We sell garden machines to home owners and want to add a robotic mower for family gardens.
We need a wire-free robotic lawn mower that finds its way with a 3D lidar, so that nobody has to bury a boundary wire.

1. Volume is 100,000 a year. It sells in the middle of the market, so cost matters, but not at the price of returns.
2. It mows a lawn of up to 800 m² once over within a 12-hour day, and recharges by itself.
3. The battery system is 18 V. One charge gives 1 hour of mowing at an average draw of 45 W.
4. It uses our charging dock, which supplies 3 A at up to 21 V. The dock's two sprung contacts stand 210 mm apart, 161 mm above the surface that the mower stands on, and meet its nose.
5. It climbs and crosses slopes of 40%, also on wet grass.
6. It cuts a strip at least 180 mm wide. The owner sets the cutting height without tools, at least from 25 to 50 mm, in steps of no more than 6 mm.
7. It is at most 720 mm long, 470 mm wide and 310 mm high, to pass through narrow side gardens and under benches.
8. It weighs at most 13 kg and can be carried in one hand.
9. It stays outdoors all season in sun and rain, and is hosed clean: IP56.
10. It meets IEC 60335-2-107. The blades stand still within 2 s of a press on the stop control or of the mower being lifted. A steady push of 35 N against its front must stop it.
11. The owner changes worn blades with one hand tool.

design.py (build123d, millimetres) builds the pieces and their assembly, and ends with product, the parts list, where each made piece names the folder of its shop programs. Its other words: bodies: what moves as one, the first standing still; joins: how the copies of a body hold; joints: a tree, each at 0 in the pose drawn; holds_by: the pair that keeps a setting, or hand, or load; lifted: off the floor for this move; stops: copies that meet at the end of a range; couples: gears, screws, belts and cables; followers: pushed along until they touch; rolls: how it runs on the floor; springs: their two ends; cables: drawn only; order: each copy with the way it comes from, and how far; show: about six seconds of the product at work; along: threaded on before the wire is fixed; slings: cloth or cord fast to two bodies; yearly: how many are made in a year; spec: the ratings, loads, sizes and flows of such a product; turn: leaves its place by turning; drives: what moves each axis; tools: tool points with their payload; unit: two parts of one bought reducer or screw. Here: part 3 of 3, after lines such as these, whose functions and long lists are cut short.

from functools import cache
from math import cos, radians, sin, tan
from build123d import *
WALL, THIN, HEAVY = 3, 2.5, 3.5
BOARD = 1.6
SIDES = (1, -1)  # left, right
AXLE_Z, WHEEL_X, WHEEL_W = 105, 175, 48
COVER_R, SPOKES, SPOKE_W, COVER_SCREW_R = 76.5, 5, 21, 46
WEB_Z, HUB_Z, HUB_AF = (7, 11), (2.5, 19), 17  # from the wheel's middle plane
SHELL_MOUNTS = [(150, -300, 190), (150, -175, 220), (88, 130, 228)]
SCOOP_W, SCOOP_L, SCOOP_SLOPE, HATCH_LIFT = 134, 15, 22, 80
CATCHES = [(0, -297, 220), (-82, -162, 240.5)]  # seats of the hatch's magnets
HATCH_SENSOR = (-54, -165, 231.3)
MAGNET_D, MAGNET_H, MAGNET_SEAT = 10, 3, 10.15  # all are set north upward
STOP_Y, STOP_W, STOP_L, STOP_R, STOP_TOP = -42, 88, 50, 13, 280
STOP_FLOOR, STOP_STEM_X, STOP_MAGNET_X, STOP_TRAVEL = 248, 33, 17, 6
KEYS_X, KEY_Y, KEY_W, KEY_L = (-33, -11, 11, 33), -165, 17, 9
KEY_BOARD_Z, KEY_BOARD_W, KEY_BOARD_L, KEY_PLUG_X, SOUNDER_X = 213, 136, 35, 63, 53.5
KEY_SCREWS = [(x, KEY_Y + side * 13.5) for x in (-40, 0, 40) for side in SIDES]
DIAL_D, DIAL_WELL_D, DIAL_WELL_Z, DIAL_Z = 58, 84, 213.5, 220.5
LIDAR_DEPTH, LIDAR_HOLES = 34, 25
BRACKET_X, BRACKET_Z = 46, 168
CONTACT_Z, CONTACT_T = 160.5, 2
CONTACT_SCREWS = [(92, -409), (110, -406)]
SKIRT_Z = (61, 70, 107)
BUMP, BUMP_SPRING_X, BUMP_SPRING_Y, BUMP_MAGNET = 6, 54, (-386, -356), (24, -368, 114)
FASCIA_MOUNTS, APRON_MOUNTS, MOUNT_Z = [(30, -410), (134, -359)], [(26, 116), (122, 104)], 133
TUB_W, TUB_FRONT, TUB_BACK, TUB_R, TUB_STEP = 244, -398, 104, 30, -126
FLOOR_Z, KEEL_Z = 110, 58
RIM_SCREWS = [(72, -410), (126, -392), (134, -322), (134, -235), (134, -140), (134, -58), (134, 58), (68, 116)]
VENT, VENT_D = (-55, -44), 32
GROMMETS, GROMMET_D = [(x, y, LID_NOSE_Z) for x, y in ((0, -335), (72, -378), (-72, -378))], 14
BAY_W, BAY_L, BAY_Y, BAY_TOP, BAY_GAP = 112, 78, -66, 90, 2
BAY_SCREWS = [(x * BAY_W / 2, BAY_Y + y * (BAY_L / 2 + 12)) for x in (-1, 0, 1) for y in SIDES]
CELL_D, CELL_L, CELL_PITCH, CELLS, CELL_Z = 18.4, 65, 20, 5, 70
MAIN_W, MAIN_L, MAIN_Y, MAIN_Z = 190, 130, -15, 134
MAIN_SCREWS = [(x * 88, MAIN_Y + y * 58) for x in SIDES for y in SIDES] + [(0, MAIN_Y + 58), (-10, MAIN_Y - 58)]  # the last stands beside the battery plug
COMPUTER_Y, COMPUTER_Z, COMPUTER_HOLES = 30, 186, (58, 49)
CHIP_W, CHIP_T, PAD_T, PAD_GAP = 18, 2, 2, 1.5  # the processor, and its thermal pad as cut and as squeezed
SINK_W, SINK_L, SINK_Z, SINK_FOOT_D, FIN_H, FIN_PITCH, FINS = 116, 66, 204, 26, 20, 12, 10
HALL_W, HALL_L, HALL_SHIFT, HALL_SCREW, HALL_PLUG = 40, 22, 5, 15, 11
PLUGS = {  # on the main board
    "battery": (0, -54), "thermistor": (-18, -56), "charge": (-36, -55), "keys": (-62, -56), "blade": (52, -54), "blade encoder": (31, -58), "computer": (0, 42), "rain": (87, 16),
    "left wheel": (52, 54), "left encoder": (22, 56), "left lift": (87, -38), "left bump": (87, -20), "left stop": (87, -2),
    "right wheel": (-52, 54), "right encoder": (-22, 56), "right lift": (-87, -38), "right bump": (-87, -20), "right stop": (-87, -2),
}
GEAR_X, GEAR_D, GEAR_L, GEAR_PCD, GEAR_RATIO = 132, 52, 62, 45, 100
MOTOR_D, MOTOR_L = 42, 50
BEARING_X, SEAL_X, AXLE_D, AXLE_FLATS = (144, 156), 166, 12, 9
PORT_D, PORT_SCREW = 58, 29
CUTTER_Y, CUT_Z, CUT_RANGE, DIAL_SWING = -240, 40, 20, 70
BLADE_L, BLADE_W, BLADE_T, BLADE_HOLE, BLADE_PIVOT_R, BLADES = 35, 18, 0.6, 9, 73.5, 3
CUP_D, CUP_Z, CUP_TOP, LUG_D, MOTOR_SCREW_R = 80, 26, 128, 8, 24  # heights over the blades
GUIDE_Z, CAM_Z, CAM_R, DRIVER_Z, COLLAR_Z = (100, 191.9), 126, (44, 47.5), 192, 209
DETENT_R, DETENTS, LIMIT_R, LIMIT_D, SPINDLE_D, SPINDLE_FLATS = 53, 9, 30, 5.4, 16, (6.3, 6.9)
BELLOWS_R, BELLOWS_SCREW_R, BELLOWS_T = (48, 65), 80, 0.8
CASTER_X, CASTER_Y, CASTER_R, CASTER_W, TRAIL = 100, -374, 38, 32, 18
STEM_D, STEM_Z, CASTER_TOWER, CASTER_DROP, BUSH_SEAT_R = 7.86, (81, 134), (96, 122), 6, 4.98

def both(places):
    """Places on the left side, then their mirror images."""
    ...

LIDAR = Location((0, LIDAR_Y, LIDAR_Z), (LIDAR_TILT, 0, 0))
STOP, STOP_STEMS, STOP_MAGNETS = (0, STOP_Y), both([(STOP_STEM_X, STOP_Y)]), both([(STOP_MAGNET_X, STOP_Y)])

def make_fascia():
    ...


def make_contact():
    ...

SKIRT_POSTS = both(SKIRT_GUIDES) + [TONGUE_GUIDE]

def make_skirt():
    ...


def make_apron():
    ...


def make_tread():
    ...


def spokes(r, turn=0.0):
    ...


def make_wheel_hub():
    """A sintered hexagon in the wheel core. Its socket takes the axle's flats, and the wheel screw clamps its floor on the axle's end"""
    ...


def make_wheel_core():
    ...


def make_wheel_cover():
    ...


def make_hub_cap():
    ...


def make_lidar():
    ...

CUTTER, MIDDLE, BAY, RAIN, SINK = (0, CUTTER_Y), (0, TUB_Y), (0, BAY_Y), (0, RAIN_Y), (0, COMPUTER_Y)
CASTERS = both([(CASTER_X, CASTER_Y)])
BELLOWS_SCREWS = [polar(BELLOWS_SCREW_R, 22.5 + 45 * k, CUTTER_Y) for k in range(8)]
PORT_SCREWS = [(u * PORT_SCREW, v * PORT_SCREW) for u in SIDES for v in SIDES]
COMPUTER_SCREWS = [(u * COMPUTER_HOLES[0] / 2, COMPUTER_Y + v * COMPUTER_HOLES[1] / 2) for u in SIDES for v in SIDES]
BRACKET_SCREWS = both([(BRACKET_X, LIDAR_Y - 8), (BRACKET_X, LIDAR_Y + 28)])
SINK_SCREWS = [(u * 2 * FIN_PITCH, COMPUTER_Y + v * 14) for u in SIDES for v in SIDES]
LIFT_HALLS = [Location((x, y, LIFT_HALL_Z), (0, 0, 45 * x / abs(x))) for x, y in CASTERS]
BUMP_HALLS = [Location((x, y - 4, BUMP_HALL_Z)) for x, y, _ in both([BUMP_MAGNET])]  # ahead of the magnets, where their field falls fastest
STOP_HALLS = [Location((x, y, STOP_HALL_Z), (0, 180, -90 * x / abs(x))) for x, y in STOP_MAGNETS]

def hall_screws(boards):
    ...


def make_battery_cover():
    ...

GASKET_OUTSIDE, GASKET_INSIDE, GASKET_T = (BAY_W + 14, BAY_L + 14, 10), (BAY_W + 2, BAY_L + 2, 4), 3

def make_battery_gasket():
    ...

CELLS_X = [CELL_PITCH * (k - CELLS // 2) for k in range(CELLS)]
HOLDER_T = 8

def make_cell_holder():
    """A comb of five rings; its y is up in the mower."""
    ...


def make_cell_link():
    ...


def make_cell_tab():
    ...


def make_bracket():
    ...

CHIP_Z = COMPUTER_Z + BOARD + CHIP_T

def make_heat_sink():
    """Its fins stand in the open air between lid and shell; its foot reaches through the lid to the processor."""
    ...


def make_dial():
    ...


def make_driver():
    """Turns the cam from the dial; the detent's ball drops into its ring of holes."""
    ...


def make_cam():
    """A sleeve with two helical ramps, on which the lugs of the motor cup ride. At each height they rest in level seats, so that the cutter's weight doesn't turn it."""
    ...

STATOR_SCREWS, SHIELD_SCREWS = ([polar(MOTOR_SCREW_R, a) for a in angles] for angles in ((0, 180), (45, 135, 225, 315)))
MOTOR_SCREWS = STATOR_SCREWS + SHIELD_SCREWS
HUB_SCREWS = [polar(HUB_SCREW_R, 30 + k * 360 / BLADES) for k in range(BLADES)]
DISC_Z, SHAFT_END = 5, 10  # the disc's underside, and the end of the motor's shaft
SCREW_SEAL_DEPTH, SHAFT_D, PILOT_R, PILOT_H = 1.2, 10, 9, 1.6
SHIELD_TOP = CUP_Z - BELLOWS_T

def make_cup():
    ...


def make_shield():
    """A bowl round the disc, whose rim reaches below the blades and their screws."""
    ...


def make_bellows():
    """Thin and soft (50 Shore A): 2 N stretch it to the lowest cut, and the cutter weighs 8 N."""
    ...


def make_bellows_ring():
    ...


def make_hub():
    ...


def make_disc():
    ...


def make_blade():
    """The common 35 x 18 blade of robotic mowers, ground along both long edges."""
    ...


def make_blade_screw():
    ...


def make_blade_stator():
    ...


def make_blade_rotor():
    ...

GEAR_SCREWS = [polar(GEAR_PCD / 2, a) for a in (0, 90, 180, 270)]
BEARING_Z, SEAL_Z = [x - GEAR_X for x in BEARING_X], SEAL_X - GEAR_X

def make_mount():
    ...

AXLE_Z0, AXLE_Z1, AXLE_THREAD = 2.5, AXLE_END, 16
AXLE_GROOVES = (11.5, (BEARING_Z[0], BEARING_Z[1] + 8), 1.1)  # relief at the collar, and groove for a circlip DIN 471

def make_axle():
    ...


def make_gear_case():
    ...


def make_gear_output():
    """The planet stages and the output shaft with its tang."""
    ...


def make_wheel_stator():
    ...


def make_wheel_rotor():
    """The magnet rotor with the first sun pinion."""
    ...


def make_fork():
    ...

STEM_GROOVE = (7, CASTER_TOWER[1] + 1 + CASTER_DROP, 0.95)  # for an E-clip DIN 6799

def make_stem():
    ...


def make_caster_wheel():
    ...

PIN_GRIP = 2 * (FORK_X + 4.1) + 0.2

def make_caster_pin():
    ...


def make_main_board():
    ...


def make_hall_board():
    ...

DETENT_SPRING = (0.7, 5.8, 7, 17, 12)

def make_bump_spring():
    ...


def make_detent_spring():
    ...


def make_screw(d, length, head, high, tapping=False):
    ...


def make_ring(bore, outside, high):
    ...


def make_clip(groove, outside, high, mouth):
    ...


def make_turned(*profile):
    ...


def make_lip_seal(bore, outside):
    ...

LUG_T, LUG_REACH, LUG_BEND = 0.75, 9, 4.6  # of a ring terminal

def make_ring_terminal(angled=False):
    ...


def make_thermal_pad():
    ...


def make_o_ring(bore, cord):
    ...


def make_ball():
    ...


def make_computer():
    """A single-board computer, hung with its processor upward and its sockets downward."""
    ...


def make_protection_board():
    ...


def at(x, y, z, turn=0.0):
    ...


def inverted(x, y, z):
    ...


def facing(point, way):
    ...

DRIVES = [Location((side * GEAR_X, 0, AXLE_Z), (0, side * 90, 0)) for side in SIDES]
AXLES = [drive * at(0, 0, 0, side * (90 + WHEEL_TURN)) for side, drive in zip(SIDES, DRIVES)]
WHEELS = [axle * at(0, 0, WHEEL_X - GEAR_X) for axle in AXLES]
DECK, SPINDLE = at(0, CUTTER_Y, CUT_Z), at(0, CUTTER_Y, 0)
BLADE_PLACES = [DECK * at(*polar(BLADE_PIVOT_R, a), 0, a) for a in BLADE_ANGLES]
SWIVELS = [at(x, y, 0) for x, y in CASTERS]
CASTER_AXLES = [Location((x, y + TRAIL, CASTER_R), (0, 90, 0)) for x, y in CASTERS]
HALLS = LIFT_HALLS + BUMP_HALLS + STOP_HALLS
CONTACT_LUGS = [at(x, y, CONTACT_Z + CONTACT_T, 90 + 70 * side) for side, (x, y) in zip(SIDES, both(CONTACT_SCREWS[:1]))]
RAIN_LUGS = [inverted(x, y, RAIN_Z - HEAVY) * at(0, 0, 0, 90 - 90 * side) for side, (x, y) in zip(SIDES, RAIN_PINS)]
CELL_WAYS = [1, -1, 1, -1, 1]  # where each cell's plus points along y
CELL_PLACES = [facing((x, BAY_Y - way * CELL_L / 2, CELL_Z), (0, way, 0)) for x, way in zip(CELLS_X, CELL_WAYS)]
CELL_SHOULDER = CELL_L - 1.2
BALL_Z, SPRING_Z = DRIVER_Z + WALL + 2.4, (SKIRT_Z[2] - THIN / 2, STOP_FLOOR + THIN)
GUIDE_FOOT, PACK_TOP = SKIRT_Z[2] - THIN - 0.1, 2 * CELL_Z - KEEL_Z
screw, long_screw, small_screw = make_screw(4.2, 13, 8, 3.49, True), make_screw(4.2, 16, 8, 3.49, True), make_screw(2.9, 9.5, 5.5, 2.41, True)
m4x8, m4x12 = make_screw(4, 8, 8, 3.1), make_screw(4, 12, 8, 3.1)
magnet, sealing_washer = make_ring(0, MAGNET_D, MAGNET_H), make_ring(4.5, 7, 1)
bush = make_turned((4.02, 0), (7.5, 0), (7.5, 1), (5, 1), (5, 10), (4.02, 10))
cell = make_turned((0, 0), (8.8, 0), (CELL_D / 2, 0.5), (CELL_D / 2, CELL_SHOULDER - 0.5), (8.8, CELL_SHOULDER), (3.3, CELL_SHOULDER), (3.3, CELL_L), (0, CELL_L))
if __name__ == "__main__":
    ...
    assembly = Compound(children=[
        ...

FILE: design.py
        *[at(*place) * magnet for place in (*CATCHES, HATCH_SENSOR)],  # Hatch magnet
        *[inverted(x, y, z - 1.5) * magnet for x, y, z in CATCHES],  # Catch magnet
        Location() * make_fascia(),  # Fascia-1
        *[inverted(x, y, MOUNT_Z - WALL) * screw for x, y in both(FASCIA_MOUNTS)],  # Fascia screw
        Location() * make_apron(),  # Apron-1
        *[inverted(x, y, MOUNT_Z - WALL) * screw for x, y in both(APRON_MOUNTS)],  # Apron screw
        at(0, 0, CONTACT_Z) * make_contact(),  # Contact-1
        Location((0, 0, CONTACT_Z + CONTACT_T), (0, 180, 0)) * make_contact(),  # Contact-2
        *[lug * make_ring_terminal() for lug in CONTACT_LUGS],  # Contact terminal
        *[at(x, y, CONTACT_Z + CONTACT_T + lug) * small_screw for (x, y), lug in zip(both(CONTACT_SCREWS), (LUG_T, 0) * 2)],  # Contact screw
        Location() * make_skirt(),  # Skirt-1
        *[facing((side * BUMP_SPRING_X, BUMP_SPRING_Y[0], SPRING_Z[0]), (0, 1, 0)) * make_bump_spring() for side in SIDES],  # Bump spring
        *[at(x, y, z - MAGNET_H) * magnet for x, y, z in both([BUMP_MAGNET])],  # Bump magnet
        *[inverted(x, y, GUIDE_FOOT) * make_ring(4.3, 20, 1.2) for x, y in SKIRT_POSTS],  # Skirt washer
        *[inverted(x, y, GUIDE_FOOT - 1.2) * screw for x, y in SKIRT_POSTS],  # Skirt screw
        Location() * make_bracket(),  # Lidar bracket-1
        *[at(x, y, BRACKET_Z + THIN) * small_screw for x, y in BRACKET_SCREWS],  # Bracket screw
        LIDAR * make_lidar(),  # Lidar-1
        *[LIDAR * at(x * LIDAR_HOLES, y * LIDAR_HOLES, 4 - LIDAR_DEPTH) * make_screw(3, 8, 5.6, 2.4) for x in SIDES for y in SIDES],  # Lidar screw
        at(0, COMPUTER_Y, COMPUTER_Z) * make_computer(),  # Computer-1

        at(*SINK, CHIP_Z + PAD_GAP - PAD_T) * make_thermal_pad(),  # Thermal pad-1
        Location() * make_heat_sink(),  # Heat sink-1
        at(*SINK, SINK_Z - 0.75) * make_o_ring(SINK_FOOT_D, 2),  # Sink seal-1
        *[at(x, y, SINK_Z + WALL) * small_screw for x, y in SINK_SCREWS],  # Sink screw
        *[inverted(x, y, COMPUTER_Z) * small_screw for x, y in COMPUTER_SCREWS],  # Computer screw
        at(0, MAIN_Y, MAIN_Z) * make_main_board(),  # Main board-1
        *[at(x, y, MAIN_Z + BOARD) * small_screw for x, y in MAIN_SCREWS],  # Main board screw
        *[place * make_hall_board() for place in HALLS],  # Hall board
        *[place * small_screw for place in hall_screws(HALLS)],  # Hall screw
        *[place * cell for place in CELL_PLACES],  # Cell
        *[place * at(0, 0, CELL_SHOULDER) * make_ring(10, 18, 0.4) for place in CELL_PLACES],  # Cell ring
        *[Location((0, BAY_Y + y, CELL_Z), (90, 0, 0)) * make_cell_holder() for y in (27, HOLDER_T - 27)],  # Cell holder
        *[Location((x + CELL_PITCH / 2, BAY_Y + way * CELL_L / 2, CELL_Z), (-90 * way, 0, 0)) * make_cell_link() for x, way in zip(CELLS_X[:-1], CELL_WAYS)],  # Cell link
        *[Location((side * CELLS_X[-1], BAY_Y + side * CELL_L / 2, CELL_Z + 6), (-90 * side, 0, 90)) * make_cell_tab() for side in SIDES],  # Cell tab
        at(0, BAY_Y, PACK_TOP) * make_protection_board(),  # Protection board-1
        at(0, BAY_Y, KEEL_Z - (BAY_GAP + GASKET_T) / 2) * make_battery_gasket(),  # Battery gasket-1
        Location() * make_battery_cover(),  # Battery cover-1
        *[inverted(x, y, KEEL_Z - BAY_GAP - WALL) * long_screw for x, y in BAY_SCREWS],  # Battery screw
        *[drive * make_mount() for drive in DRIVES],  # Drive mount
        *[drive * at(0, 0, -0.75) * make_o_ring(PORT_D, 2) for drive in DRIVES],  # Port seal
        *[drive * at(x, y, 4) * screw for drive in DRIVES for x, y in PORT_SCREWS],  # Mount screw
        *[drive * make_gear_case() for drive in DRIVES],  # Gear case
        *[axle * make_gear_output() for axle in AXLES],  # Gear output
        *[drive * make_wheel_stator() for drive in DRIVES],  # Wheel stator
        *[drive * make_wheel_rotor() for drive in DRIVES],  # Wheel rotor
        *[drive * at(x, y, 4) * sealing_washer for drive in DRIVES for x, y in GEAR_SCREWS],  # Gear screw seal
        *[drive * at(x, y, 5) * m4x12 for drive in DRIVES for x, y in GEAR_SCREWS],  # Gear screw with thread lock
        *[axle * make_axle() for axle in AXLES],  # Axle
        *[axle * at(0, 0, z) * make_ring(AXLE_D, 17.1, 8) for axle in AXLES for z in BEARING_Z],  # Inner ring
        *[drive * at(0, 0, z) * make_ring(17.2, 28, 8) for drive in DRIVES for z in BEARING_Z],  # Outer ring
        *[axle * at(0, 0, AXLE_GROOVES[1][1]) * make_clip(AXLE_GROOVES[0], 15.7, 1, 2) for axle in AXLES],  # Axle circlip
        *[drive * inverted(0, 0, SEAL_Z + 7) * make_lip_seal(AXLE_D, 30) for drive in DRIVES],  # Axle seal
        *[wheel * make_wheel_hub() for wheel in WHEELS],  # Wheel hub
        *[wheel * make_wheel_core() for wheel in WHEELS],  # Wheel core
        *[wheel * make_tread() for wheel in WHEELS],  # Tread
        *[wheel * make_wheel_cover() for wheel in WHEELS],  # Wheel cover
        *[wheel * inverted(x, y, WEB_Z[0] + 1) * small_screw for wheel in WHEELS for x, y in spokes(COVER_SCREW_R)],  # Cover screw
        *[wheel * at(0, 0, HUB_Z[1]) * make_screw(6, 16, 10.5, 3.3) for wheel in WHEELS],  # Wheel screw with thread lock
        *[wheel * make_hub_cap() for wheel in WHEELS],  # Hub cap
        SPINDLE * make_dial(),  # Dial-1
        SPINDLE * make_driver(),  # Cam driver-1
        SPINDLE * make_cam(),  # Cam-1
        SPINDLE * inverted(0, 0, DIAL_Z - 2 * THIN - 1) * sealing_washer,  # Dial screw seal-1
        SPINDLE * inverted(0, 0, DIAL_Z - 2 * THIN - 2) * screw,  # Dial screw-1
        SPINDLE * at(0, 0, COLLAR_Z - 1.4) * make_o_ring(SPINDLE_D, 2),  # Dial seal-1
        at(DETENT_R, CUTTER_Y, BALL_Z) * make_ball(),  # Detent ball-1
        at(DETENT_R, CUTTER_Y, BALL_Z + 2.1) * make_detent_spring(),  # Detent spring-1
        DECK * make_cup(),  # Motor cup-1
        DECK * make_shield(),  # Shield-1
        DECK * make_bellows(),  # Bellows-1
        SPINDLE * make_bellows_ring(),  # Bellows ring-1
        *[inverted(x, y, FLOOR_Z - BELLOWS_T - WALL) * screw for x, y in BELLOWS_SCREWS],  # Bellows screw
        *[DECK * at(x, y, CUP_Z + WALL - SCREW_SEAL_DEPTH / 2) * make_o_ring(5, 1.5) for x, y in MOTOR_SCREWS],  # Motor screw seal
        DECK * make_blade_stator(),  # Blade stator-1
        DECK * make_blade_rotor(),  # Blade rotor-1
        *[DECK * inverted(x, y, CUP_Z) * m4x8 for x, y in STATOR_SCREWS],  # Stator screw with thread lock
        *[DECK * inverted(x, y, SHIELD_TOP - WALL) * m4x12 for x, y in SHIELD_SCREWS],  # Motor screw with thread lock
        DECK * at(0, 0, CUP_Z - 5.6) * make_lip_seal(SHAFT_D, 22),  # Blade seal-1
        DECK * make_hub(),  # Hub-1
        DECK * inverted(0, 0, SHAFT_END - 0.4) * make_ring(4.3, 12, 1),  # Hub washer-1
        DECK * inverted(0, 0, SHAFT_END - 1.4) * m4x12,  # Hub screw with thread lock-1
        DECK * make_disc(),  # Blade disc-1
        *[DECK * inverted(x, y, DISC_Z) * m4x8 for x, y in HUB_SCREWS],  # Disc screw with thread lock
        *[place * inverted(0, 0, BLADE_T + 0.5) * make_turned((2, 0), (2.5, 0), (2.5, -6), (2, -6)) for place in BLADE_PLACES],  # Insert
        *[place * make_blade() for place in BLADE_PLACES],  # Blade
        *[place * inverted(0, 0, 0) * make_blade_screw() for place in BLADE_PLACES],  # Blade screw
        *[swivel * make_fork() for swivel in SWIVELS],  # Fork
        *[swivel * make_stem() for swivel in SWIVELS],  # Stem
        *[swivel * at(0, 0, CASTER_TOWER[0] - 1) * bush for swivel in SWIVELS],  # Lower bush
        *[swivel * inverted(0, 0, CASTER_TOWER[1] + 1) * bush for swivel in SWIVELS],  # Upper bush
        *[swivel * at(0, 0, STEM_GROOVE[1]) * make_clip(7, 14, 0.9, 5.8) for swivel in SWIVELS],  # Stem clip
        *[swivel * at(0, 0, STEM_Z[1] + 1) * make_turned((0, 0), (7.8, 0), (7.8, -20), (9, -20), (9, 0.4), (8.2, 1.2), (0, 1.2)) for swivel in SWIVELS],  # Stem cap
        *[swivel * at(0, 0, STEM_Z[1] - 3) * make_ring(0, 5, 3) for swivel in SWIVELS],  # Lift magnet
        *[axle * make_caster_wheel() for axle in CASTER_AXLES],  # Caster wheel
        *[axle * at(0, 0, PIN_GRIP / 2) * make_caster_pin() for axle in CASTER_AXLES],  # Caster pin
        *[axle * inverted(0, 0, -PIN_GRIP / 2) * make_clip(5, 11, 0.7, 4.1) for axle in CASTER_AXLES],  # Pin clip
    ])


# ---------------------------------------------------------------- Product


def copies(name, first, last=None):
    return [f"{name}-{k}" for k in (range(first, last + 1) if last else range(1, first + 1))]


def share(n, **counts):
    """The copies of the nth of several like groups, each with so many of a piece."""
    return [copy for name, count in counts.items() for copy in copies(name.replace("_", " "), (n - 1) * count + 1, n * count)]


def made(folder, material, finish, **more):
    return {"folder": folder, "material": material, "finish": finish, **more}


def bought(name, finish, material, grams, **more):
    return {"bought": name, "finish": finish, "material": material, "grams": grams, **more}


def tapped(d, pitch, start, end, male=False):
    return {"male": male, "d": d, "pitch": pitch, "from": list(start), "to": list(end)}


def hinge(name, on, place, axis, **more):
    return {"name": name, "type": "hinge", "on": on, "moves": name, "at": list(place), "axis": list(axis), **more}


def slide(name, place, axis, travel, **more):
    return {**hinge(name, "chassis", place, axis, range=list(travel), **more), "type": "slide"}


def put(what, way=None, travel=30, **more):
    return {"put": [what] if isinstance(what, str) else what, **({"from": list(way), "travel": travel} if way else {}), **more}


def cable(d, finish, *points, start="chassis", moving=0):
    """A lead through points on the chassis; so many of the first lie on the body start. Each end runs straight on."""
    path = [Vector(point) for point in points]
    legs = [(b - a).normalized() for a, b in zip(path, path[1:])]
    ways = [(a + b).normalized() for a, b in zip(legs[:1] + legs, legs + legs[-1:])]
    return {"d": d, "finish": finish, "through": [[start if i < moving else "chassis", list(p), list(way)] for i, (p, way) in enumerate(zip(path, ways))]}


def plug(name, way, bend=12):
    """The last points of a lead that comes from this way and bends down into its plug on the main board."""
    x, y = PLUGS[name]
    pad = Vector(x, y + MAIN_Y, MAIN_Z + BOARD)
    return [pad + Vector(*way, 0).normalized() * (bend * reach) + Vector(0, 0, 9 + bend * rise) for reach, rise in ((1, 1), (0.3, 0.7), (0, 0))] + [pad]


def hall_lead(board):
    return [(board * at(0, HALL_PLUG, z)).position for z in (BOARD, BOARD + 7)]


def lug_lead(lug):
    return [(lug * at(LUG_REACH + x, 0, 1.65)).position for x in (0, 6)]


def through(grommet):
    return [Vector(grommet) + Vector(0, 0, z) for z in (3, -4, -11)]


RAIN_LEAD = [(-24, 90, 172), (-40, 80, 170), (-20, 72, 168), (45, 82, 170), (98, 74, 170), (109, 22, 163)]


def side_cables(side, hand, n):
    """The leads of one side: wheel motor, its encoder, lift, bump and stop sensors, charging contact and rain pin."""
    flip = lambda *points: [(side * x, y, z) for x, y, z in points]
    rain = [(RAIN_LUGS[n - 1] * at(LUG_BEND + 1.65, 0, z)).position for z in (LUG_REACH - 4.2, 25)]
    return [
        cable(5, "black rubber", *flip((52, MOTOR_D / 2, AXLE_Z), (52, 45, AXLE_Z), (52, 68, 120), (52, 70, 145)), *plug(f"{hand} wheel", (0, 1), 16)),
        cable(3.5, "grey rubber", *flip((24, MOTOR_D / 2, AXLE_Z), (24, 42, AXLE_Z), (22, 62, 120), (22, 65, 145)), *plug(f"{hand} encoder", (0, 1))),
        cable(3.2, "grey rubber", *hall_lead(LIFT_HALLS[n - 1]), *flip((92, -358, 154), (96, -335, 150), (104, -280, 136), (104, -130, 136)), *plug(f"{hand} lift", (0, -1))),
        cable(3.2, "grey rubber", *hall_lead(BUMP_HALLS[n - 1]), *flip((32, -350, 140), (60, -325, 138), (96, -275, 131), (97, -130, 131), (98, -70, 152)), *plug(f"{hand} bump", (side, -2))),
        cable(3.5, "red rubber" if side > 0 else "black rubber", *lug_lead(CONTACT_LUGS[n - 1]), *flip((67, -400, 173), (67, -387, 181)), *through(GROMMETS[n]),
              *flip((74, -366, 144), (82, -300, 141), (82, -190, 141)), (-36 + 22 * side, -115, 150), *plug("charge", (side, -3))),
        cable(3.2, "grey rubber", *hall_lead(STOP_HALLS[n - 1]), *flip((8, STOP_Y, 196), (24, -55, 181), (50, -100, 180), (85, -112, 179), (106, -85, 176), (107, -45, 166)), *plug(f"{hand} stop", (side, -2))),
        cable(1.8, "grey rubber", *rain, (side * 8, 92, 183), *[(x, y + side, z + side) for x, y, z in RAIN_LEAD], *plug("rain", (2, 1 + side / 2))),
    ]


BLADE_LEAD = [(-33.5, CUT_Z + 37), (-33.8, CUT_Z + 52), (-34, CUT_Z + 82), (-24, 163), (8, 174), (33, 158), (35.5, 134), (39, 125), (48, 121.5)]  # y from the cutter, z
UP, DOWN, ALONG_X = (0, 0, 1), (0, 0, -1), (1, 0, 0)
HANDS = {1: "left", 2: "right"}
GREY, BLACK, MATT_BLACK = "#6a6d72 plastic", "#2a2a2c plastic", "#1e1e20 plastic"
GEAR_MOTOR = "brushless planetary gear motor 52 mm, 18 V 25 W 3300 rpm, reducer 100:1, with Hall encoder"
BLADE_MOTOR = "enclosed brushless outer-rotor mower motor 58 mm, 18 V 60 W 2800 rpm, with Hall encoder"
SCREWS = ["Lid screw", "Shell screw", "Deck screw", "Fascia screw", "Apron screw", "Skirt screw", "Mount screw", "Dial screw", "Bellows screw", "Stop screw"]
LID_PLUGS = [*copies("Grommet", len(GROMMETS)), "Vent plug-1"]
SMALL_SCREWS = ["Key board screw", "Contact screw", "Bracket screw", "Computer screw", "Sink screw", "Main board screw", "Hall screw", "Cover screw"]


def caster_steps(n):
    return [
        {"group": f"caster {n}", "steps": [put(f"Stem-{n}"), put(f"Fork-{n}", DOWN), put(f"Lift magnet-{n}", UP), put(f"Caster wheel-{n}", DOWN, 60),
                                           put(f"Caster pin-{n}", ALONG_X, 55), put(f"Pin clip-{n}", UP, 10)]},
        put(f"@caster {n}", DOWN, 60), put(f"Stem clip-{n}", (-1, 0, 0), 10), put(f"Stem cap-{n}", UP, 40)]


def drive_steps(n):
    out, back = (SIDES[n - 1], 0, 0), (-SIDES[n - 1], 0, 0)
    inner, outer = ([f"Inner ring-{k}", f"Outer ring-{k}"] for k in (2 * n - 1, 2 * n))
    return [
        {"group": f"drive {n}", "steps": [put(f"Drive mount-{n}"), put(inner, back), put(f"Axle-{n}", back, 70), put(outer, out, 40), put(f"Axle circlip-{n}", out, 35), put(f"Axle seal-{n}", out),
                                          put(share(n, Gear_case=1, Gear_output=1, Wheel_stator=1, Wheel_rotor=1), back), put(share(n, Gear_screw_seal=4), out), put(share(n, Gear_screw_with_thread_lock=4), out), put(f"Port seal-{n}", back, 120)]},
        put(f"@drive {n}", out, 120), put(share(n, Mount_screw=4), out)]


def wheel_steps(n):
    out, back = (SIDES[n - 1], 0, 0), (-SIDES[n - 1], 0, 0)
    return [
        {"group": f"wheel {n}", "steps": [put(f"Wheel hub-{n}"), put(f"Wheel core-{n}", out, 60), put(f"Tread-{n}", out, 60), put(f"Wheel cover-{n}", out), put(share(n, Cover_screw=5), back, 45)]},
        put(f"@wheel {n}", out, 80), put(f"Wheel screw with thread lock-{n}", out), put(f"Hub cap-{n}", out)]


product = {
    "name": "Robotic lawn mower with 3D lidar",
    "yearly": 100000,
    "pieces": {
        "Tub": made("tub", "PP-GF30", MATT_BLACK),
        "Lid": made("lid", "PP-GF30", MATT_BLACK),
        "Shell": made("shell", "ASA", GREY),
        "Left insert": made("left_insert", "PC", "#202022 plastic"),
        "Right insert": made("right_insert", "PC", "#202022 plastic"),
        "Top panel": made("top_panel", "ASA", "#64676c plastic"),
        "Stop cap": made("stop_cap", "ASA", "#e0303c plastic"),
        "Deck": made("deck", "ASA", BLACK),
        "Keymat": made("keymat", "silicone", "grey rubber"),
        "Hatch": made("hatch", "PC", "#14161c plastic"),
        "Fascia": made("fascia", "ASA", BLACK),
        "Apron": made("apron", "ASA", BLACK),
        "Contact": made("contact", "brass C260", "nickel"),
        "Skirt": made("skirt", "ASA", "#3a3c40 plastic"),
        "Lidar bracket": made("bracket", "aluminium A380", "aluminium", threads=[
            tapped(3, 0.5, *[(LIDAR * at(x * LIDAR_HOLES, y * LIDAR_HOLES, z - LIDAR_DEPTH)).position for z in (0, -4.5)]) for x in SIDES for y in SIDES]),
        "Heat sink": made("heat_sink", "aluminium A380", "aluminium"),
        "Main board": made("main_board", "FR4", "green"),
        "Key board": made("key_board", "FR4", "green"),
        "Hall board": made("hall_board", "FR4", "green"),
        "Cell holder": made("cell_holder", "PC-ABS V0", MATT_BLACK),
        "Cell link": made("cell_link", "steel DC01", "nickel"),
        "Cell tab": made("cell_tab", "steel DC01", "nickel"),
        "Battery gasket": made("battery_gasket", "foam", "black rubber"),
        "Battery cover": made("battery_cover", "PP-GF30", MATT_BLACK),
        "Drive mount": made("mount", "aluminium A380", "aluminium"),
        "Axle": made("axle", "stainless steel 303", "stainless steel", threads=[tapped(6, 1, (0, 0, AXLE_Z1), (0, 0, AXLE_Z1 - AXLE_THREAD))]),
        "Wheel hub": made("wheel_hub", "sintered stainless steel", "stainless steel"),
        "Wheel core": made("wheel_core", "PA6-GF30", MATT_BLACK),
        "Tread": made("tread", "rubber NR", "#2a2a2c rubber"),
        "Wheel cover": made("wheel_cover", "ASA", "#38383a plastic"),
        "Hub cap": made("hub_cap", "PP", "#b0502a plastic"),
        "Dial": made("dial", "ASA", "#3a3c40 plastic"),
        "Cam driver": made("driver", "acetal (POM)", "white plastic"),
        "Cam": made("cam", "acetal (POM)", "white plastic"),
        "Motor cup": made("cup", "PP-GF30", MATT_BLACK),
        "Shield": made("shield", "PP-GF30", MATT_BLACK),
        "Bellows": made("bellows", "rubber EPDM", "black rubber"),
        "Bellows ring": made("bellows_ring", "PP-GF30", MATT_BLACK),
        "Hub": made("hub", "aluminium A380", "aluminium", threads=[tapped(4, 0.7, (x, y, DISC_Z + WALL), (x, y, DISC_Z + WALL + 5)) for x, y in HUB_SCREWS]),
        "Blade disc": made("disc", "PA6-GF30", MATT_BLACK),
        "Blade": made("blade", "stainless steel 420", "stainless steel"),
        "Blade screw": made("blade_screw", "stainless steel 304", "stainless steel", threads=[tapped(4, 0.7, (0, 0, -2.6), (0, 0, -8), True)]),
        "Fork": made("fork", "PA6-GF30", MATT_BLACK),
        "Stem": made("stem", "stainless steel 304", "stainless steel"),
        "Caster wheel": made("caster_wheel", "PP", BLACK),
        "Caster pin": made("caster_pin", "stainless steel 304", "stainless steel"),
        "Bump spring": made("bump_spring", "stainless steel 304", "stainless steel"),
        "Stop spring": made("stop_spring", "stainless steel 304", "stainless steel"),
        "Detent spring": made("detent_spring", "stainless steel 304", "stainless steel"),
        "Gear case": bought(GEAR_MOTOR, "steel", "steel", 330, threads=[tapped(4, 0.7, (x, y, 0), (x, y, -10)) for x, y in GEAR_SCREWS]),
        "Gear output": bought(GEAR_MOTOR, "steel", "steel", 290),
        "Wheel stator": bought(GEAR_MOTOR, "blackened steel", "steel", 230),
        "Wheel rotor": bought(GEAR_MOTOR, "steel", "steel", 90),
        "Blade stator": bought(BLADE_MOTOR, "aluminium", "aluminium", 200, threads=[tapped(4, 0.7, (x, y, CUP_Z + WALL), (x, y, CUP_Z + WALL + 7)) for x, y in MOTOR_SCREWS]),
        "Blade rotor": bought(BLADE_MOTOR, "steel", "steel", 130, threads=[tapped(4, 0.7, (0, 0, SHAFT_END), (0, 0, SHAFT_END + 13))]),
        "Lidar": bought("3D lidar sensor 360 x 59 degrees, 30 m, 5 V 5 W, IP67", "#0c0c0e plastic", "aluminium", 250),
        "Computer": bought("single-board computer 5 V 5 W with Wi-Fi and Bluetooth", "green", "FR4", 45),
        "Protection board": bought("battery protection board 5S 18 V 15 A with balancing, thermistor and keyed socket", "green", "FR4", 20),
        "Cell": bought("lithium-ion cell 18650, 3.6 V 3.0 Ah, 20 A, steel can in a sleeve", "steel", "steel", 48),
        "Cell ring": bought("self-adhesive insulating ring for the plus end of an 18650 cell, 18 x 10 x 0.4", "#3f6b4a plastic", "card", 0.1),
        "Thermal pad": bought("thermal gap pad 18 x 18 x 2, 5 W/mK, adhesive on one side", "grey rubber", "silicone", 2),
        "Rim seal": bought("silicone cord seal 3 mm, endless", "black rubber", "silicone", 12),
        "Grommet": bought("split sealing cable grommet IP66 for a 14 mm hole and a cable of 3.5 to 4.5 mm", "black rubber", "rubber EPDM", 2),
        "Contact terminal": bought("bare crimp ring terminal M3, 0.5-1.5 mm2", "tin", "copper, tinned", 0.4),
        "Rain terminal": bought("bare crimp ring terminal M3, bent 90 degrees, 0.5-1.5 mm2", "tin", "copper, tinned", 0.4),
        "Stem cap": bought("round rubber end cap for 16 mm, 20 long", "black rubber", "rubber EPDM", 2),
        "Vent plug": bought(f"snap-in membrane vent IP67 for a {VENT_D} mm hole, 16 l/min at 12 mbar", "black plastic", "PA6", 5),
        "Sound membrane": bought("heat-weldable acoustic membrane vent IP67 on PP fleece, 10 mm, for a 4 mm port", "black plastic", "PP", 0.05),
        "Axle seal": bought("rotary shaft seal 12 x 30 x 7, type A, nbr", "black rubber", "rubber NBR", 5),
        "Blade seal": bought("rotary shaft seal 10 x 22 x 7, type A, nbr", "black rubber", "rubber NBR", 4),
        "Port seal": {"bought": f"ORING {PORT_D}x2"},
        "Motor screw seal": {"bought": "ORING 5x1.5"},
        **{name: bought("bonded seal M4, 4.5 x 7 x 1, nitrile", "zinc steel", "steel", 0.2) for name in ("Gear screw seal", "Dial screw seal")},
        "Rain pin seal": bought("bonded seal M3, 3.1 x 6.4 x 1, stainless steel and nitrile", "stainless steel", "stainless steel", 0.2),
        "Dial seal": {"bought": f"ORING {SPINDLE_D}x2"},
        "Sink seal": {"bought": f"ORING {SINK_FOOT_D}x2"},
        **{name: bought("sealed ball bearing 6001-2RS, 12 x 28 x 8", "steel", "steel", grams) for name, grams in (("Inner ring", 7), ("Outer ring", 14))},
        **{name: bought("polymer flange bearing 8 x 10 x 10", "grey plastic", "acetal (POM)", 0.5) for name in ("Lower bush", "Upper bush")},
        "Axle circlip": bought("shaft circlip DIN 471 12 x 1, groove 11.5 x 1.1", "blackened steel", "spring steel", 0.5, flexible=True),
        "Stem clip": {"bought": "DIN6799 7", "finish": "stainless steel"},
        "Pin clip": {"bought": "DIN6799 5", "finish": "stainless steel"},
        "Detent ball": {"bought": "BALL 6"},
        "Insert": {"bought": "INSERT M4x6"},
        **{name: {"bought": "MAGNET 10x3"} for name in ("Stop magnet", "Bump magnet", "Hatch magnet", "Catch magnet")},
        "Lift magnet": {"bought": "MAGNET 5x3"},
        **{name: {"bought": "TAPPING 4.2x13"} for name in SCREWS},
        **{name: {"bought": "TAPPING 2.9x9.5"} for name in SMALL_SCREWS},
        **{name: {"bought": "TAPPING 4.2x16"} for name in ("Panel screw", "Battery screw")},
        "Rain pin": {"bought": "ISO7045 M3x10", "finish": "stainless steel"},
        "Rain nut": {"bought": "ISO4032 M3", "finish": "stainless steel"},
        **{name: {"bought": "ISO7045 M4x12"} for name in ("Gear screw with thread lock", "Motor screw with thread lock", "Hub screw with thread lock")},
        **{name: {"bought": "ISO7045 M4x8"} for name in ("Stator screw with thread lock", "Disc screw with thread lock")},
        "Lidar screw": {"bought": "ISO7045 M3x8"},
        "Wheel screw with thread lock": {"bought": "ISO7380 M6x16"},
        **{name: bought("large washer ISO7093 M4, 12 x 1", "zinc steel", "steel", 0.8) for name in ("Stop washer", "Hub washer")},
        "Skirt washer": bought("penny washer M4, 20 x 1.2", "zinc steel", "steel", 2.8),
    },
    "bodies": {
        "chassis": ["Tub-1"],
        **{f"{hand} wheel": share(n, Gear_output=1, Axle=1, Inner_ring=2, Axle_circlip=1, Wheel_hub=1, Wheel_core=1, Tread=1, Wheel_cover=1, Cover_screw=5, Wheel_screw_with_thread_lock=1, Hub_cap=1) for n, hand in HANDS.items()},
        **{f"{hand} rotor": [f"Wheel rotor-{n}"] for n, hand in HANDS.items()},
        **{f"{hand} caster": share(n, Fork=1, Stem=1, Stem_clip=1, Lift_magnet=1, Caster_pin=1, Pin_clip=1) for n, hand in HANDS.items()},
        **{f"{hand} caster wheel": [f"Caster wheel-{n}"] for n, hand in HANDS.items()},
        "dial": ["Dial-1", "Cam driver-1", "Cam-1", "Dial screw seal-1", "Dial screw-1"],
        "detent": ["Detent ball-1"],
        "cutting height": share(1, Motor_cup=1, Shield=1, Bellows=1, Blade_stator=1, Stator_screw_with_thread_lock=2, Motor_screw_with_thread_lock=4, Motor_screw_seal=len(MOTOR_SCREWS), Blade_seal=1),
        "blade disc": share(1, Blade_rotor=1, Hub=1, Hub_washer=1, Hub_screw_with_thread_lock=1, Blade_disc=1, Disc_screw_with_thread_lock=BLADES, Insert=BLADES, Blade_screw=BLADES),
        **{f"blade {n}": [f"Blade-{n}"] for n in range(1, BLADES + 1)},
        "hatch": ["Hatch-1", *copies("Hatch magnet", 3)],
        "stop": share(1, Stop_cap=1, Stop_washer=2, Stop_screw=2, Stop_magnet=2),
        "bumper": ["Skirt-1", *copies("Bump magnet", 2)],
    },
    # The inserts are set in hot, the stem caps and grommets hold by their own stretch, and the cell strips are resistance spot welds
    "joins": [
        *[[f"{a}-{n}", f"{b}-{n}", how] for n in HANDS for a, b, how in (
            ("Wheel core", "Wheel hub", "overmould"), ("Tread", "Wheel core", "overmould"), ("Hub cap", "Wheel cover", "snap"), ("Fork", "Stem", "overmould"), ("Lift magnet", "Stem", "glue"), ("Axle seal", "Drive mount", "press"))],
        *[[f"{a}-{n}", b, how] for n in HANDS for a, b, how in (
            ("Lower bush", "Tub-1", "press"), ("Upper bush", "Tub-1", "press"), ("Stem cap", "Tub-1", "press"), ("Catch magnet", "Deck-1", "glue"), ("Bump magnet", "Skirt-1", "glue"),
            ("Stop magnet", "Stop cap-1", "glue"), ("Cell holder", "Protection board-1", "glue"))],
        *[[f"Outer ring-{k}", f"Drive mount-{(k + 1) // 2}", "press"] for k in range(1, 5)],
        *[[f"Inner ring-{k}", f"Axle-{(k + 1) // 2}", "press"] for k in range(1, 5)],
        *[[copy, "Blade disc-1", "press"] for copy in copies("Insert", BLADES)],
        *[[copy, "Lid-1", "snap"] for copy in LID_PLUGS],
        *[[f"Cell link-{k}", f"Cell-{k + step}", "weld"] for k in range(1, CELLS) for step in (0, 1)],
        *[[f"Cell-{k}", f"Cell holder-{n}", "glue"] for k in range(1, CELLS + 1) for n in HANDS],
        *[[f"Cell ring-{k}", f"Cell-{k}", "glue"] for k in range(1, CELLS + 1)],
        ["Cell tab-1", f"Cell-{CELLS}", "weld"], ["Cell tab-2", "Cell-1", "weld"],
        *[[copy, "Hatch-1", "glue"] for copy in copies("Hatch magnet", 3)],
        *[[f"{hand} insert-1", "Shell-1", "glue"] for hand in ("Left", "Right")],
        ["Blade seal-1", "Motor cup-1", "press"], ["Thermal pad-1", "Heat sink-1", "glue"], ["Sound membrane-1", "Lid-1", "weld"],
    ],
    "joints": [
        # The casters swivel without end, and drop on to their clips when the mower is lifted
        *[joint for (n, hand), side, (x, y) in zip(HANDS.items(), SIDES, CASTERS) for joint in (
            hinge(f"{hand} wheel", "chassis", (side * WHEEL_X, 0, AXLE_Z), ALONG_X),
            hinge(f"{hand} rotor", "chassis", (side * (GEAR_X - GEAR_L), 0, AXLE_Z), ALONG_X),
            {**hinge(f"{hand} caster", "chassis", (x, y, CASTER_TOWER[0]), UP), "type": "turn-slide", "range": {"slide": [-CASTER_DROP, 0], "turn": [-180, 180]}, "holds_by": "load", "lifted": True},
            hinge(f"{hand} caster wheel", f"{hand} caster", (x, y + TRAIL, CASTER_R), ALONG_X))],
        hinge("dial", "chassis", (*CUTTER, DIAL_Z), UP, range=[-DIAL_SWING, DIAL_SWING], holds_by=["Detent ball-1", "Cam driver-1"]),
        slide("detent", (DETENT_R, CUTTER_Y, BALL_Z), UP, (0, 0.6)),
        slide("cutting height", (*CUTTER, CUT_Z), UP, (-CUT_RANGE, CUT_RANGE)),
        hinge("blade disc", "cutting height", (*CUTTER, CUT_Z), UP),
        *[hinge(f"blade {n}", "blade disc", place.position, UP) for n, place in enumerate(BLADE_PLACES, 1)],
        slide("hatch", CATCHES[0], UP, (0, HATCH_LIFT), loose=True),  # two pairs of magnets hold it; a finger tips it up at the scoop and takes it off
        slide("stop", (*STOP, STOP_TOP), DOWN, (0, STOP_TRAVEL)),
        slide("bumper", (0, TUB_FRONT, SKIRT_Z[2]), (0, 1, 0), (0, BUMP)),  # its wide rear slots let it skew when one corner strikes
    ],
    "stops": [
        *[{"joint": "dial", "at": side * DIAL_SWING, "between": ["Cam driver-1", "Lid-1"]} for side in SIDES],
        {"joint": "hatch", "at": 0, "between": ["Hatch-1", "Deck-1"]},
        {"joint": "stop", "at": 0, "between": ["Stop washer-1", "Top panel-1"]}, {"joint": "stop", "at": STOP_TRAVEL, "between": ["Stop cap-1", "Top panel-1"]},
        *[{"joint": "bumper", "at": end, "between": ["Skirt-1", "Tub-1"]} for end in (0, BUMP)],
    ],
    "couples": [{"follows": f"{hand} rotor", "drive": f"{hand} wheel", "ratio": GEAR_RATIO, "between": [f"Wheel rotor-{n}", f"Gear output-{n}"], "unit": True} for n, hand in HANDS.items()],
    "followers": [{"joint": "cutting height", "between": ["Motor cup-1", "Cam-1"], "toward": -1}, {"joint": "detent", "between": ["Detent ball-1", "Cam driver-1"], "toward": -1}],
    "drives": [
        *[{"joint": f"{hand} wheel", "by": [f"Wheel stator-{n}", f"Wheel rotor-{n}"], "rated": 4.5, "peak": 8, "speed": 198, "brake": False} for n, hand in HANDS.items()],
        {"joint": "blade disc", "by": ["Blade stator-1", "Blade rotor-1"], "rated": 0.2, "peak": 0.4, "speed": 16800, "brake": False},
    ],
    "tools": [{"on": "Blade disc-1", "at": [*CUTTER, CUT_Z], "payload_kg": 0}],
    "rolls": {"along": [0, -1, 0], "wheels": [[f"{hand} {joint}", f"{piece}-{n}"] for joint, piece in (("wheel", "Tread"), ("caster wheel", "Caster wheel")) for n, hand in HANDS.items()]},
    "slings": [["Bellows-1", "chassis", "cutting height"]],  # a rubber bellows, clamped at both ends, that folds with the height
    "springs": [
        *[{"copy": f"Bump spring-{n}", "from": ["bumper", [side * BUMP_SPRING_X, BUMP_SPRING_Y[0], SPRING_Z[0]]], "to": ["chassis", [side * BUMP_SPRING_X, BUMP_SPRING_Y[1], SPRING_Z[0]]]} for n, side in zip(HANDS, SIDES)],
        *[{"copy": f"Stop spring-{n}", "from": ["chassis", [x, y, SPRING_Z[1]]], "to": ["stop", [x, y, STOP_TOP - THIN]]} for n, (x, y) in zip(HANDS, STOP_STEMS)],
        {"copy": "Detent spring-1", "from": ["detent", [DETENT_R, CUTTER_Y, BALL_Z + 2.1]], "to": ["chassis", [DETENT_R, CUTTER_Y, BALL_Z + 2.1 + DETENT_SPRING[-1]]]},
    ],

    # Rails: 18 V (15 to 21) from five cells through the protection board, the battery plug and a 15 A fuse, 3 A in work and 12 A at peak. The dock's adapter charges
    #   with 3 A through the contacts, a 5 A fuse and two transistors back to back; the controller closes the first only while the pack is between 0 and 45 C and not full,
    #   and the second, with a driver of its own, lets no current back to the contacts.
    #   Four thin leads balance the cells. 5 V, 3 A from the main board's step-down converter, which the first key or the dock wakes and the controller holds on,
    #   for the encoders, the computer and, through it, the lidar; 3.3 V, 0.3 A from its regulator, for the controller and the sensors.
    # Wheel motors (3 A peak each, 3 x 1 mm2) and blade motor (6 A peak, 3 x 0.75 mm2): three half bridges each on the main board, by the three black leads.
    # Encoders of the three motors: controller inputs, by the three grey 5-core leads. There is no friction brake: the bridges brake by shorting the windings.
    # Stop button: two linear Hall sensors, each with a 3-core lead and a comparator. Either one cuts the drive signals of all nine bridges and turns their low sides on,
    #   whatever the controller says, so that blade and wheels are braked while the button is down; the controller keeps the stop after it.
    # Lift and bump: linear Hall sensors on analogue inputs, by 3-core leads. Keys, hatch switch and sounder: by the key board's 8-core lead.
    # Rain pins and pack thermistor: analogue inputs. Lidar: the computer's port; computer: the controller's serial port. A lead of several cores is one cable
    # All leads from the lid lie in loops, and are plugged into the main board with the lid held 120 mm up. The shell carries no lead.
    "cables": [
        cable(5, "red rubber", (2, BAY_Y + 24, PACK_TOP + 6), (2, BAY_Y + 24, 98), (15, -47, 114), (40, -68, 118), (32, -98, 120), (5, -108, 140), *plug("battery", (0, -1), 16)),
        cable(2.5, "grey rubber", (-3, BAY_Y + 24, PACK_TOP + 6), (-3, BAY_Y + 24, 98), (-16, -47, 114), (-40, -68, 118), (-36, -94, 122), (-20, -100, 141), *plug("thermistor", (0, -1))),
        *[cable(2.5, "red rubber" if side > 0 else "black rubber", (side * CELLS_X[-1], BAY_Y + side * (CELL_L / 2 + 0.3), CELL_Z + 15), (side * 37, BAY_Y + side * 27, 86.5), (side * 31, BAY_Y + side * 19, PACK_TOP + 1.2)) for side in SIDES],
        *[cable(1.2, "grey rubber", (x + CELL_PITCH / 2, BAY_Y + way * (CELL_L / 2 + 0.9), CELL_Z + 3), (x + CELL_PITCH / 2, BAY_Y + way * (CELL_L / 2 + 0.9), 82), (x * 0.9 + 9, BAY_Y + way * 28, 87),
                (x * 0.8 + 8, BAY_Y + way * 23, PACK_TOP + 1.2)) for x, way in zip(CELLS_X[:-1], CELL_WAYS)],
        *[cable(d, finish, *[(x, CUTTER_Y + y, z) for y, z in BLADE_LEAD], (end / 4 + x, -165, 123), (end - 6, -120, 142), *plug(name, (0, -1), 16), start="cutting height", moving=3)
          for name, d, finish, x in (("blade", 4.5, "black rubber", 1.75), ("blade encoder", 3.5, "grey rubber", -2.25)) for end in PLUGS[name][:1]],
        *[lead for side, (n, hand) in zip(SIDES, HANDS.items()) for lead in side_cables(side, hand, n)],
        cable(4, "grey rubber", *[(KEY_PLUG_X, KEY_Y, z) for z in (KEY_BOARD_Z, 196)], (48, -168, 176), (0, -166, 178), (-50, -176, 176), (-85, -160, 172), (-75, -122, 166), *plug("keys", (0, -1), 14)),
        cable(4, "black rubber", (*GROMMETS[0][:2], 189.7), *through(GROMMETS[0]), (16, -325, 146), (62, -285, 150), (70, -200, 160), (62, -60, 167), (40, 12, 164), (37, COMPUTER_Y, 172), (37, COMPUTER_Y, COMPUTER_Z - 7)),
        cable(4, "black rubber", *[(-37, COMPUTER_Y, z) for z in (COMPUTER_Z - 3, 176)], (-52, 30, 165), (-80, 15, 166), (-75, -22, 168), (-35, -30, 166), (-6, -8, 161), *plug("computer", (0, -1), 13)),
    ],
    # Core, tread and fork are moulded on to hub, core and stem before assembly; the leads go in with their boards and motors; the blade screws go in with thread lock
    "order": [
        put("Tub-1"), put(copies("Lower bush", 2), DOWN), put(copies("Upper bush", 2), UP, 40),
        *caster_steps(1), *caster_steps(2), *drive_steps(1), *drive_steps(2),
        put(copies("Hall board", 4), UP, 40), put(copies("Hall screw", 8), UP, 40), put("Main board-1", UP), put(copies("Main board screw", len(MAIN_SCREWS)), UP),
        put("Cam-1", UP, 70),
        {"group": "cutter", "steps": [put("Motor cup-1"), put("Blade seal-1", DOWN), put(copies("Motor screw seal", len(MOTOR_SCREWS)), UP, 110), put(["Blade stator-1", "Blade rotor-1"], UP, 130),
                                      put(copies("Stator screw with thread lock", 2), DOWN)]},
        put("@cutter", UP, 150),
        {"group": "lid", "steps": [
            put("Lid-1"), put(LID_PLUGS, UP), put("Sound membrane-1", UP), put(copies("Hall board", 5, 6), DOWN, 80), put(copies("Hall screw", 9, 12), DOWN, 90),
            put("Keymat-1", DOWN, 85), put("Key board-1", DOWN, 75), put(copies("Key board screw", len(KEY_SCREWS)), DOWN, 80),
            put(copies("Rain pin seal", 2), UP), put(copies("Rain pin", 2), UP), put(copies("Rain terminal", 2), DOWN, 90), put(copies("Rain nut", 2), DOWN, 90),
            put("Sink seal-1", UP), put("Heat sink-1", UP, 45), put(copies("Sink screw", 4), UP, 40), put("Thermal pad-1", DOWN, 45), put("Computer-1", DOWN, 45), put(copies("Computer screw", 4), DOWN, 45),
            put("Detent spring-1", DOWN, 65), put("Detent ball-1", DOWN, 55), put("Cam driver-1", DOWN, 70), put("Dial seal-1", UP), put("Dial-1", UP), put("Dial screw seal-1", DOWN, 80), put("Dial screw-1", DOWN, 80)]},
        put("Rim seal-1", UP, 50), put("@lid", UP, 120), put(copies("Lid screw", 2 * len(RIM_SCREWS)), UP, 90),
        put("Lidar bracket-1", UP), put(copies("Bracket screw", 4), UP), put("Lidar-1", LIDAR.z_axis.direction), put(copies("Lidar screw", 4), LIDAR.z_axis.direction, 60),
        put(copies("Contact", 2), UP), put(copies("Contact terminal", 2), UP), put(copies("Contact screw", 4), UP),
        {"group": "top", "steps": [
            put("Top panel-1"), put(copies("Stop spring", 2), UP), put("Stop cap-1", UP, 45), put(copies("Stop magnet", 2), DOWN), put(copies("Stop washer", 2), DOWN), put(copies("Stop screw", 2), DOWN)]},
        {"group": "deck", "steps": [put("Deck-1"), put(copies("Catch magnet", 2), DOWN, 40)]},
        {"group": "shell", "steps": [
            put("Shell-1"), put("@top", DOWN, 180), put("Left insert-1", ALONG_X, 80), put("Right insert-1", (-1, 0, 0), 80), put(copies("Panel screw", 4), DOWN, 130),
            put("@deck", DOWN, 170), put(copies("Deck screw", 4), DOWN, 120)]},
        put("@shell", UP, 150), put(copies("Shell screw", 2 * len(SHELL_MOUNTS)), DOWN, 180),
        put("Fascia-1", path=[[0, 0, -27], [0, -120, 0]]), put(copies("Fascia screw", 4), DOWN, 60), put("Apron-1", DOWN, 90), put(copies("Apron screw", 4), DOWN, 90),
        {"group": "bumper", "steps": [put("Skirt-1"), put(copies("Bump magnet", 2), UP), put(copies("Bump spring", 2), (0, 1, 0))]},
        put("@bumper", DOWN, 115), put(copies("Skirt washer", len(SKIRT_POSTS)), DOWN, 50), put(copies("Skirt screw", len(SKIRT_POSTS)), DOWN, 60),
        put("Bellows-1", DOWN, 70), put("Bellows ring-1", DOWN, 70), put(copies("Bellows screw", len(BELLOWS_SCREWS)), DOWN, 70), put("Shield-1", DOWN), put(copies("Motor screw with thread lock", 4), DOWN),
        put("Hub-1", DOWN), put("Hub washer-1", DOWN), put("Hub screw with thread lock-1", DOWN),
        {"group": "disc", "steps": [put("Blade disc-1"), put(copies("Insert", BLADES), DOWN), put(copies("Blade", BLADES), DOWN), put(copies("Blade screw", BLADES), DOWN)]},
        put("@disc", DOWN), put(copies("Disc screw with thread lock", BLADES), DOWN),
        *wheel_steps(1), *wheel_steps(2),
        {"group": "battery", "steps": [
            put("Cell holder-1"), put(copies("Cell", CELLS), (0, -1, 0), 70), put("Cell holder-2", (0, -1, 0)), *[put(f"Cell ring-{k}", (0, way, 0)) for k, way in enumerate(CELL_WAYS, 1)],
            *[put(f"Cell link-{k}", (0, way, 0)) for k, way in enumerate(CELL_WAYS[:-1], 1)], *[put(f"Cell tab-{n}", (0, side, 0)) for n, side in zip(HANDS, SIDES)], put("Protection board-1", UP)]},
        put("@battery", DOWN, 45),
        put("Battery gasket-1", DOWN), put("Battery cover-1", DOWN), put(copies("Battery screw", len(BAY_SCREWS)), DOWN),
        {"group": "hatch", "steps": [put("Hatch-1"), put(copies("Hatch magnet", 3), DOWN)]}, put("@hatch", UP, HATCH_LIFT),
    ],
    "show": [
        {"move": {"hatch": HATCH_LIFT}, "seconds": 1},
        {"move": {"dial": DIAL_SWING}, "seconds": 1},
        {"move": {"hatch": 0}, "seconds": 0.8},
        {"move": {"roll": 900, "blade disc": 5400}, "seconds": 3, "steady": True},
        {"move": {"bumper": BUMP, "stop": STOP_TRAVEL}, "seconds": 0.4},
    ],
    "spec": {"size": [643, 419, 279], "grams": 11700, "volts": 18, "watts": 45, "ip": 56, "run_hours": 1},
}
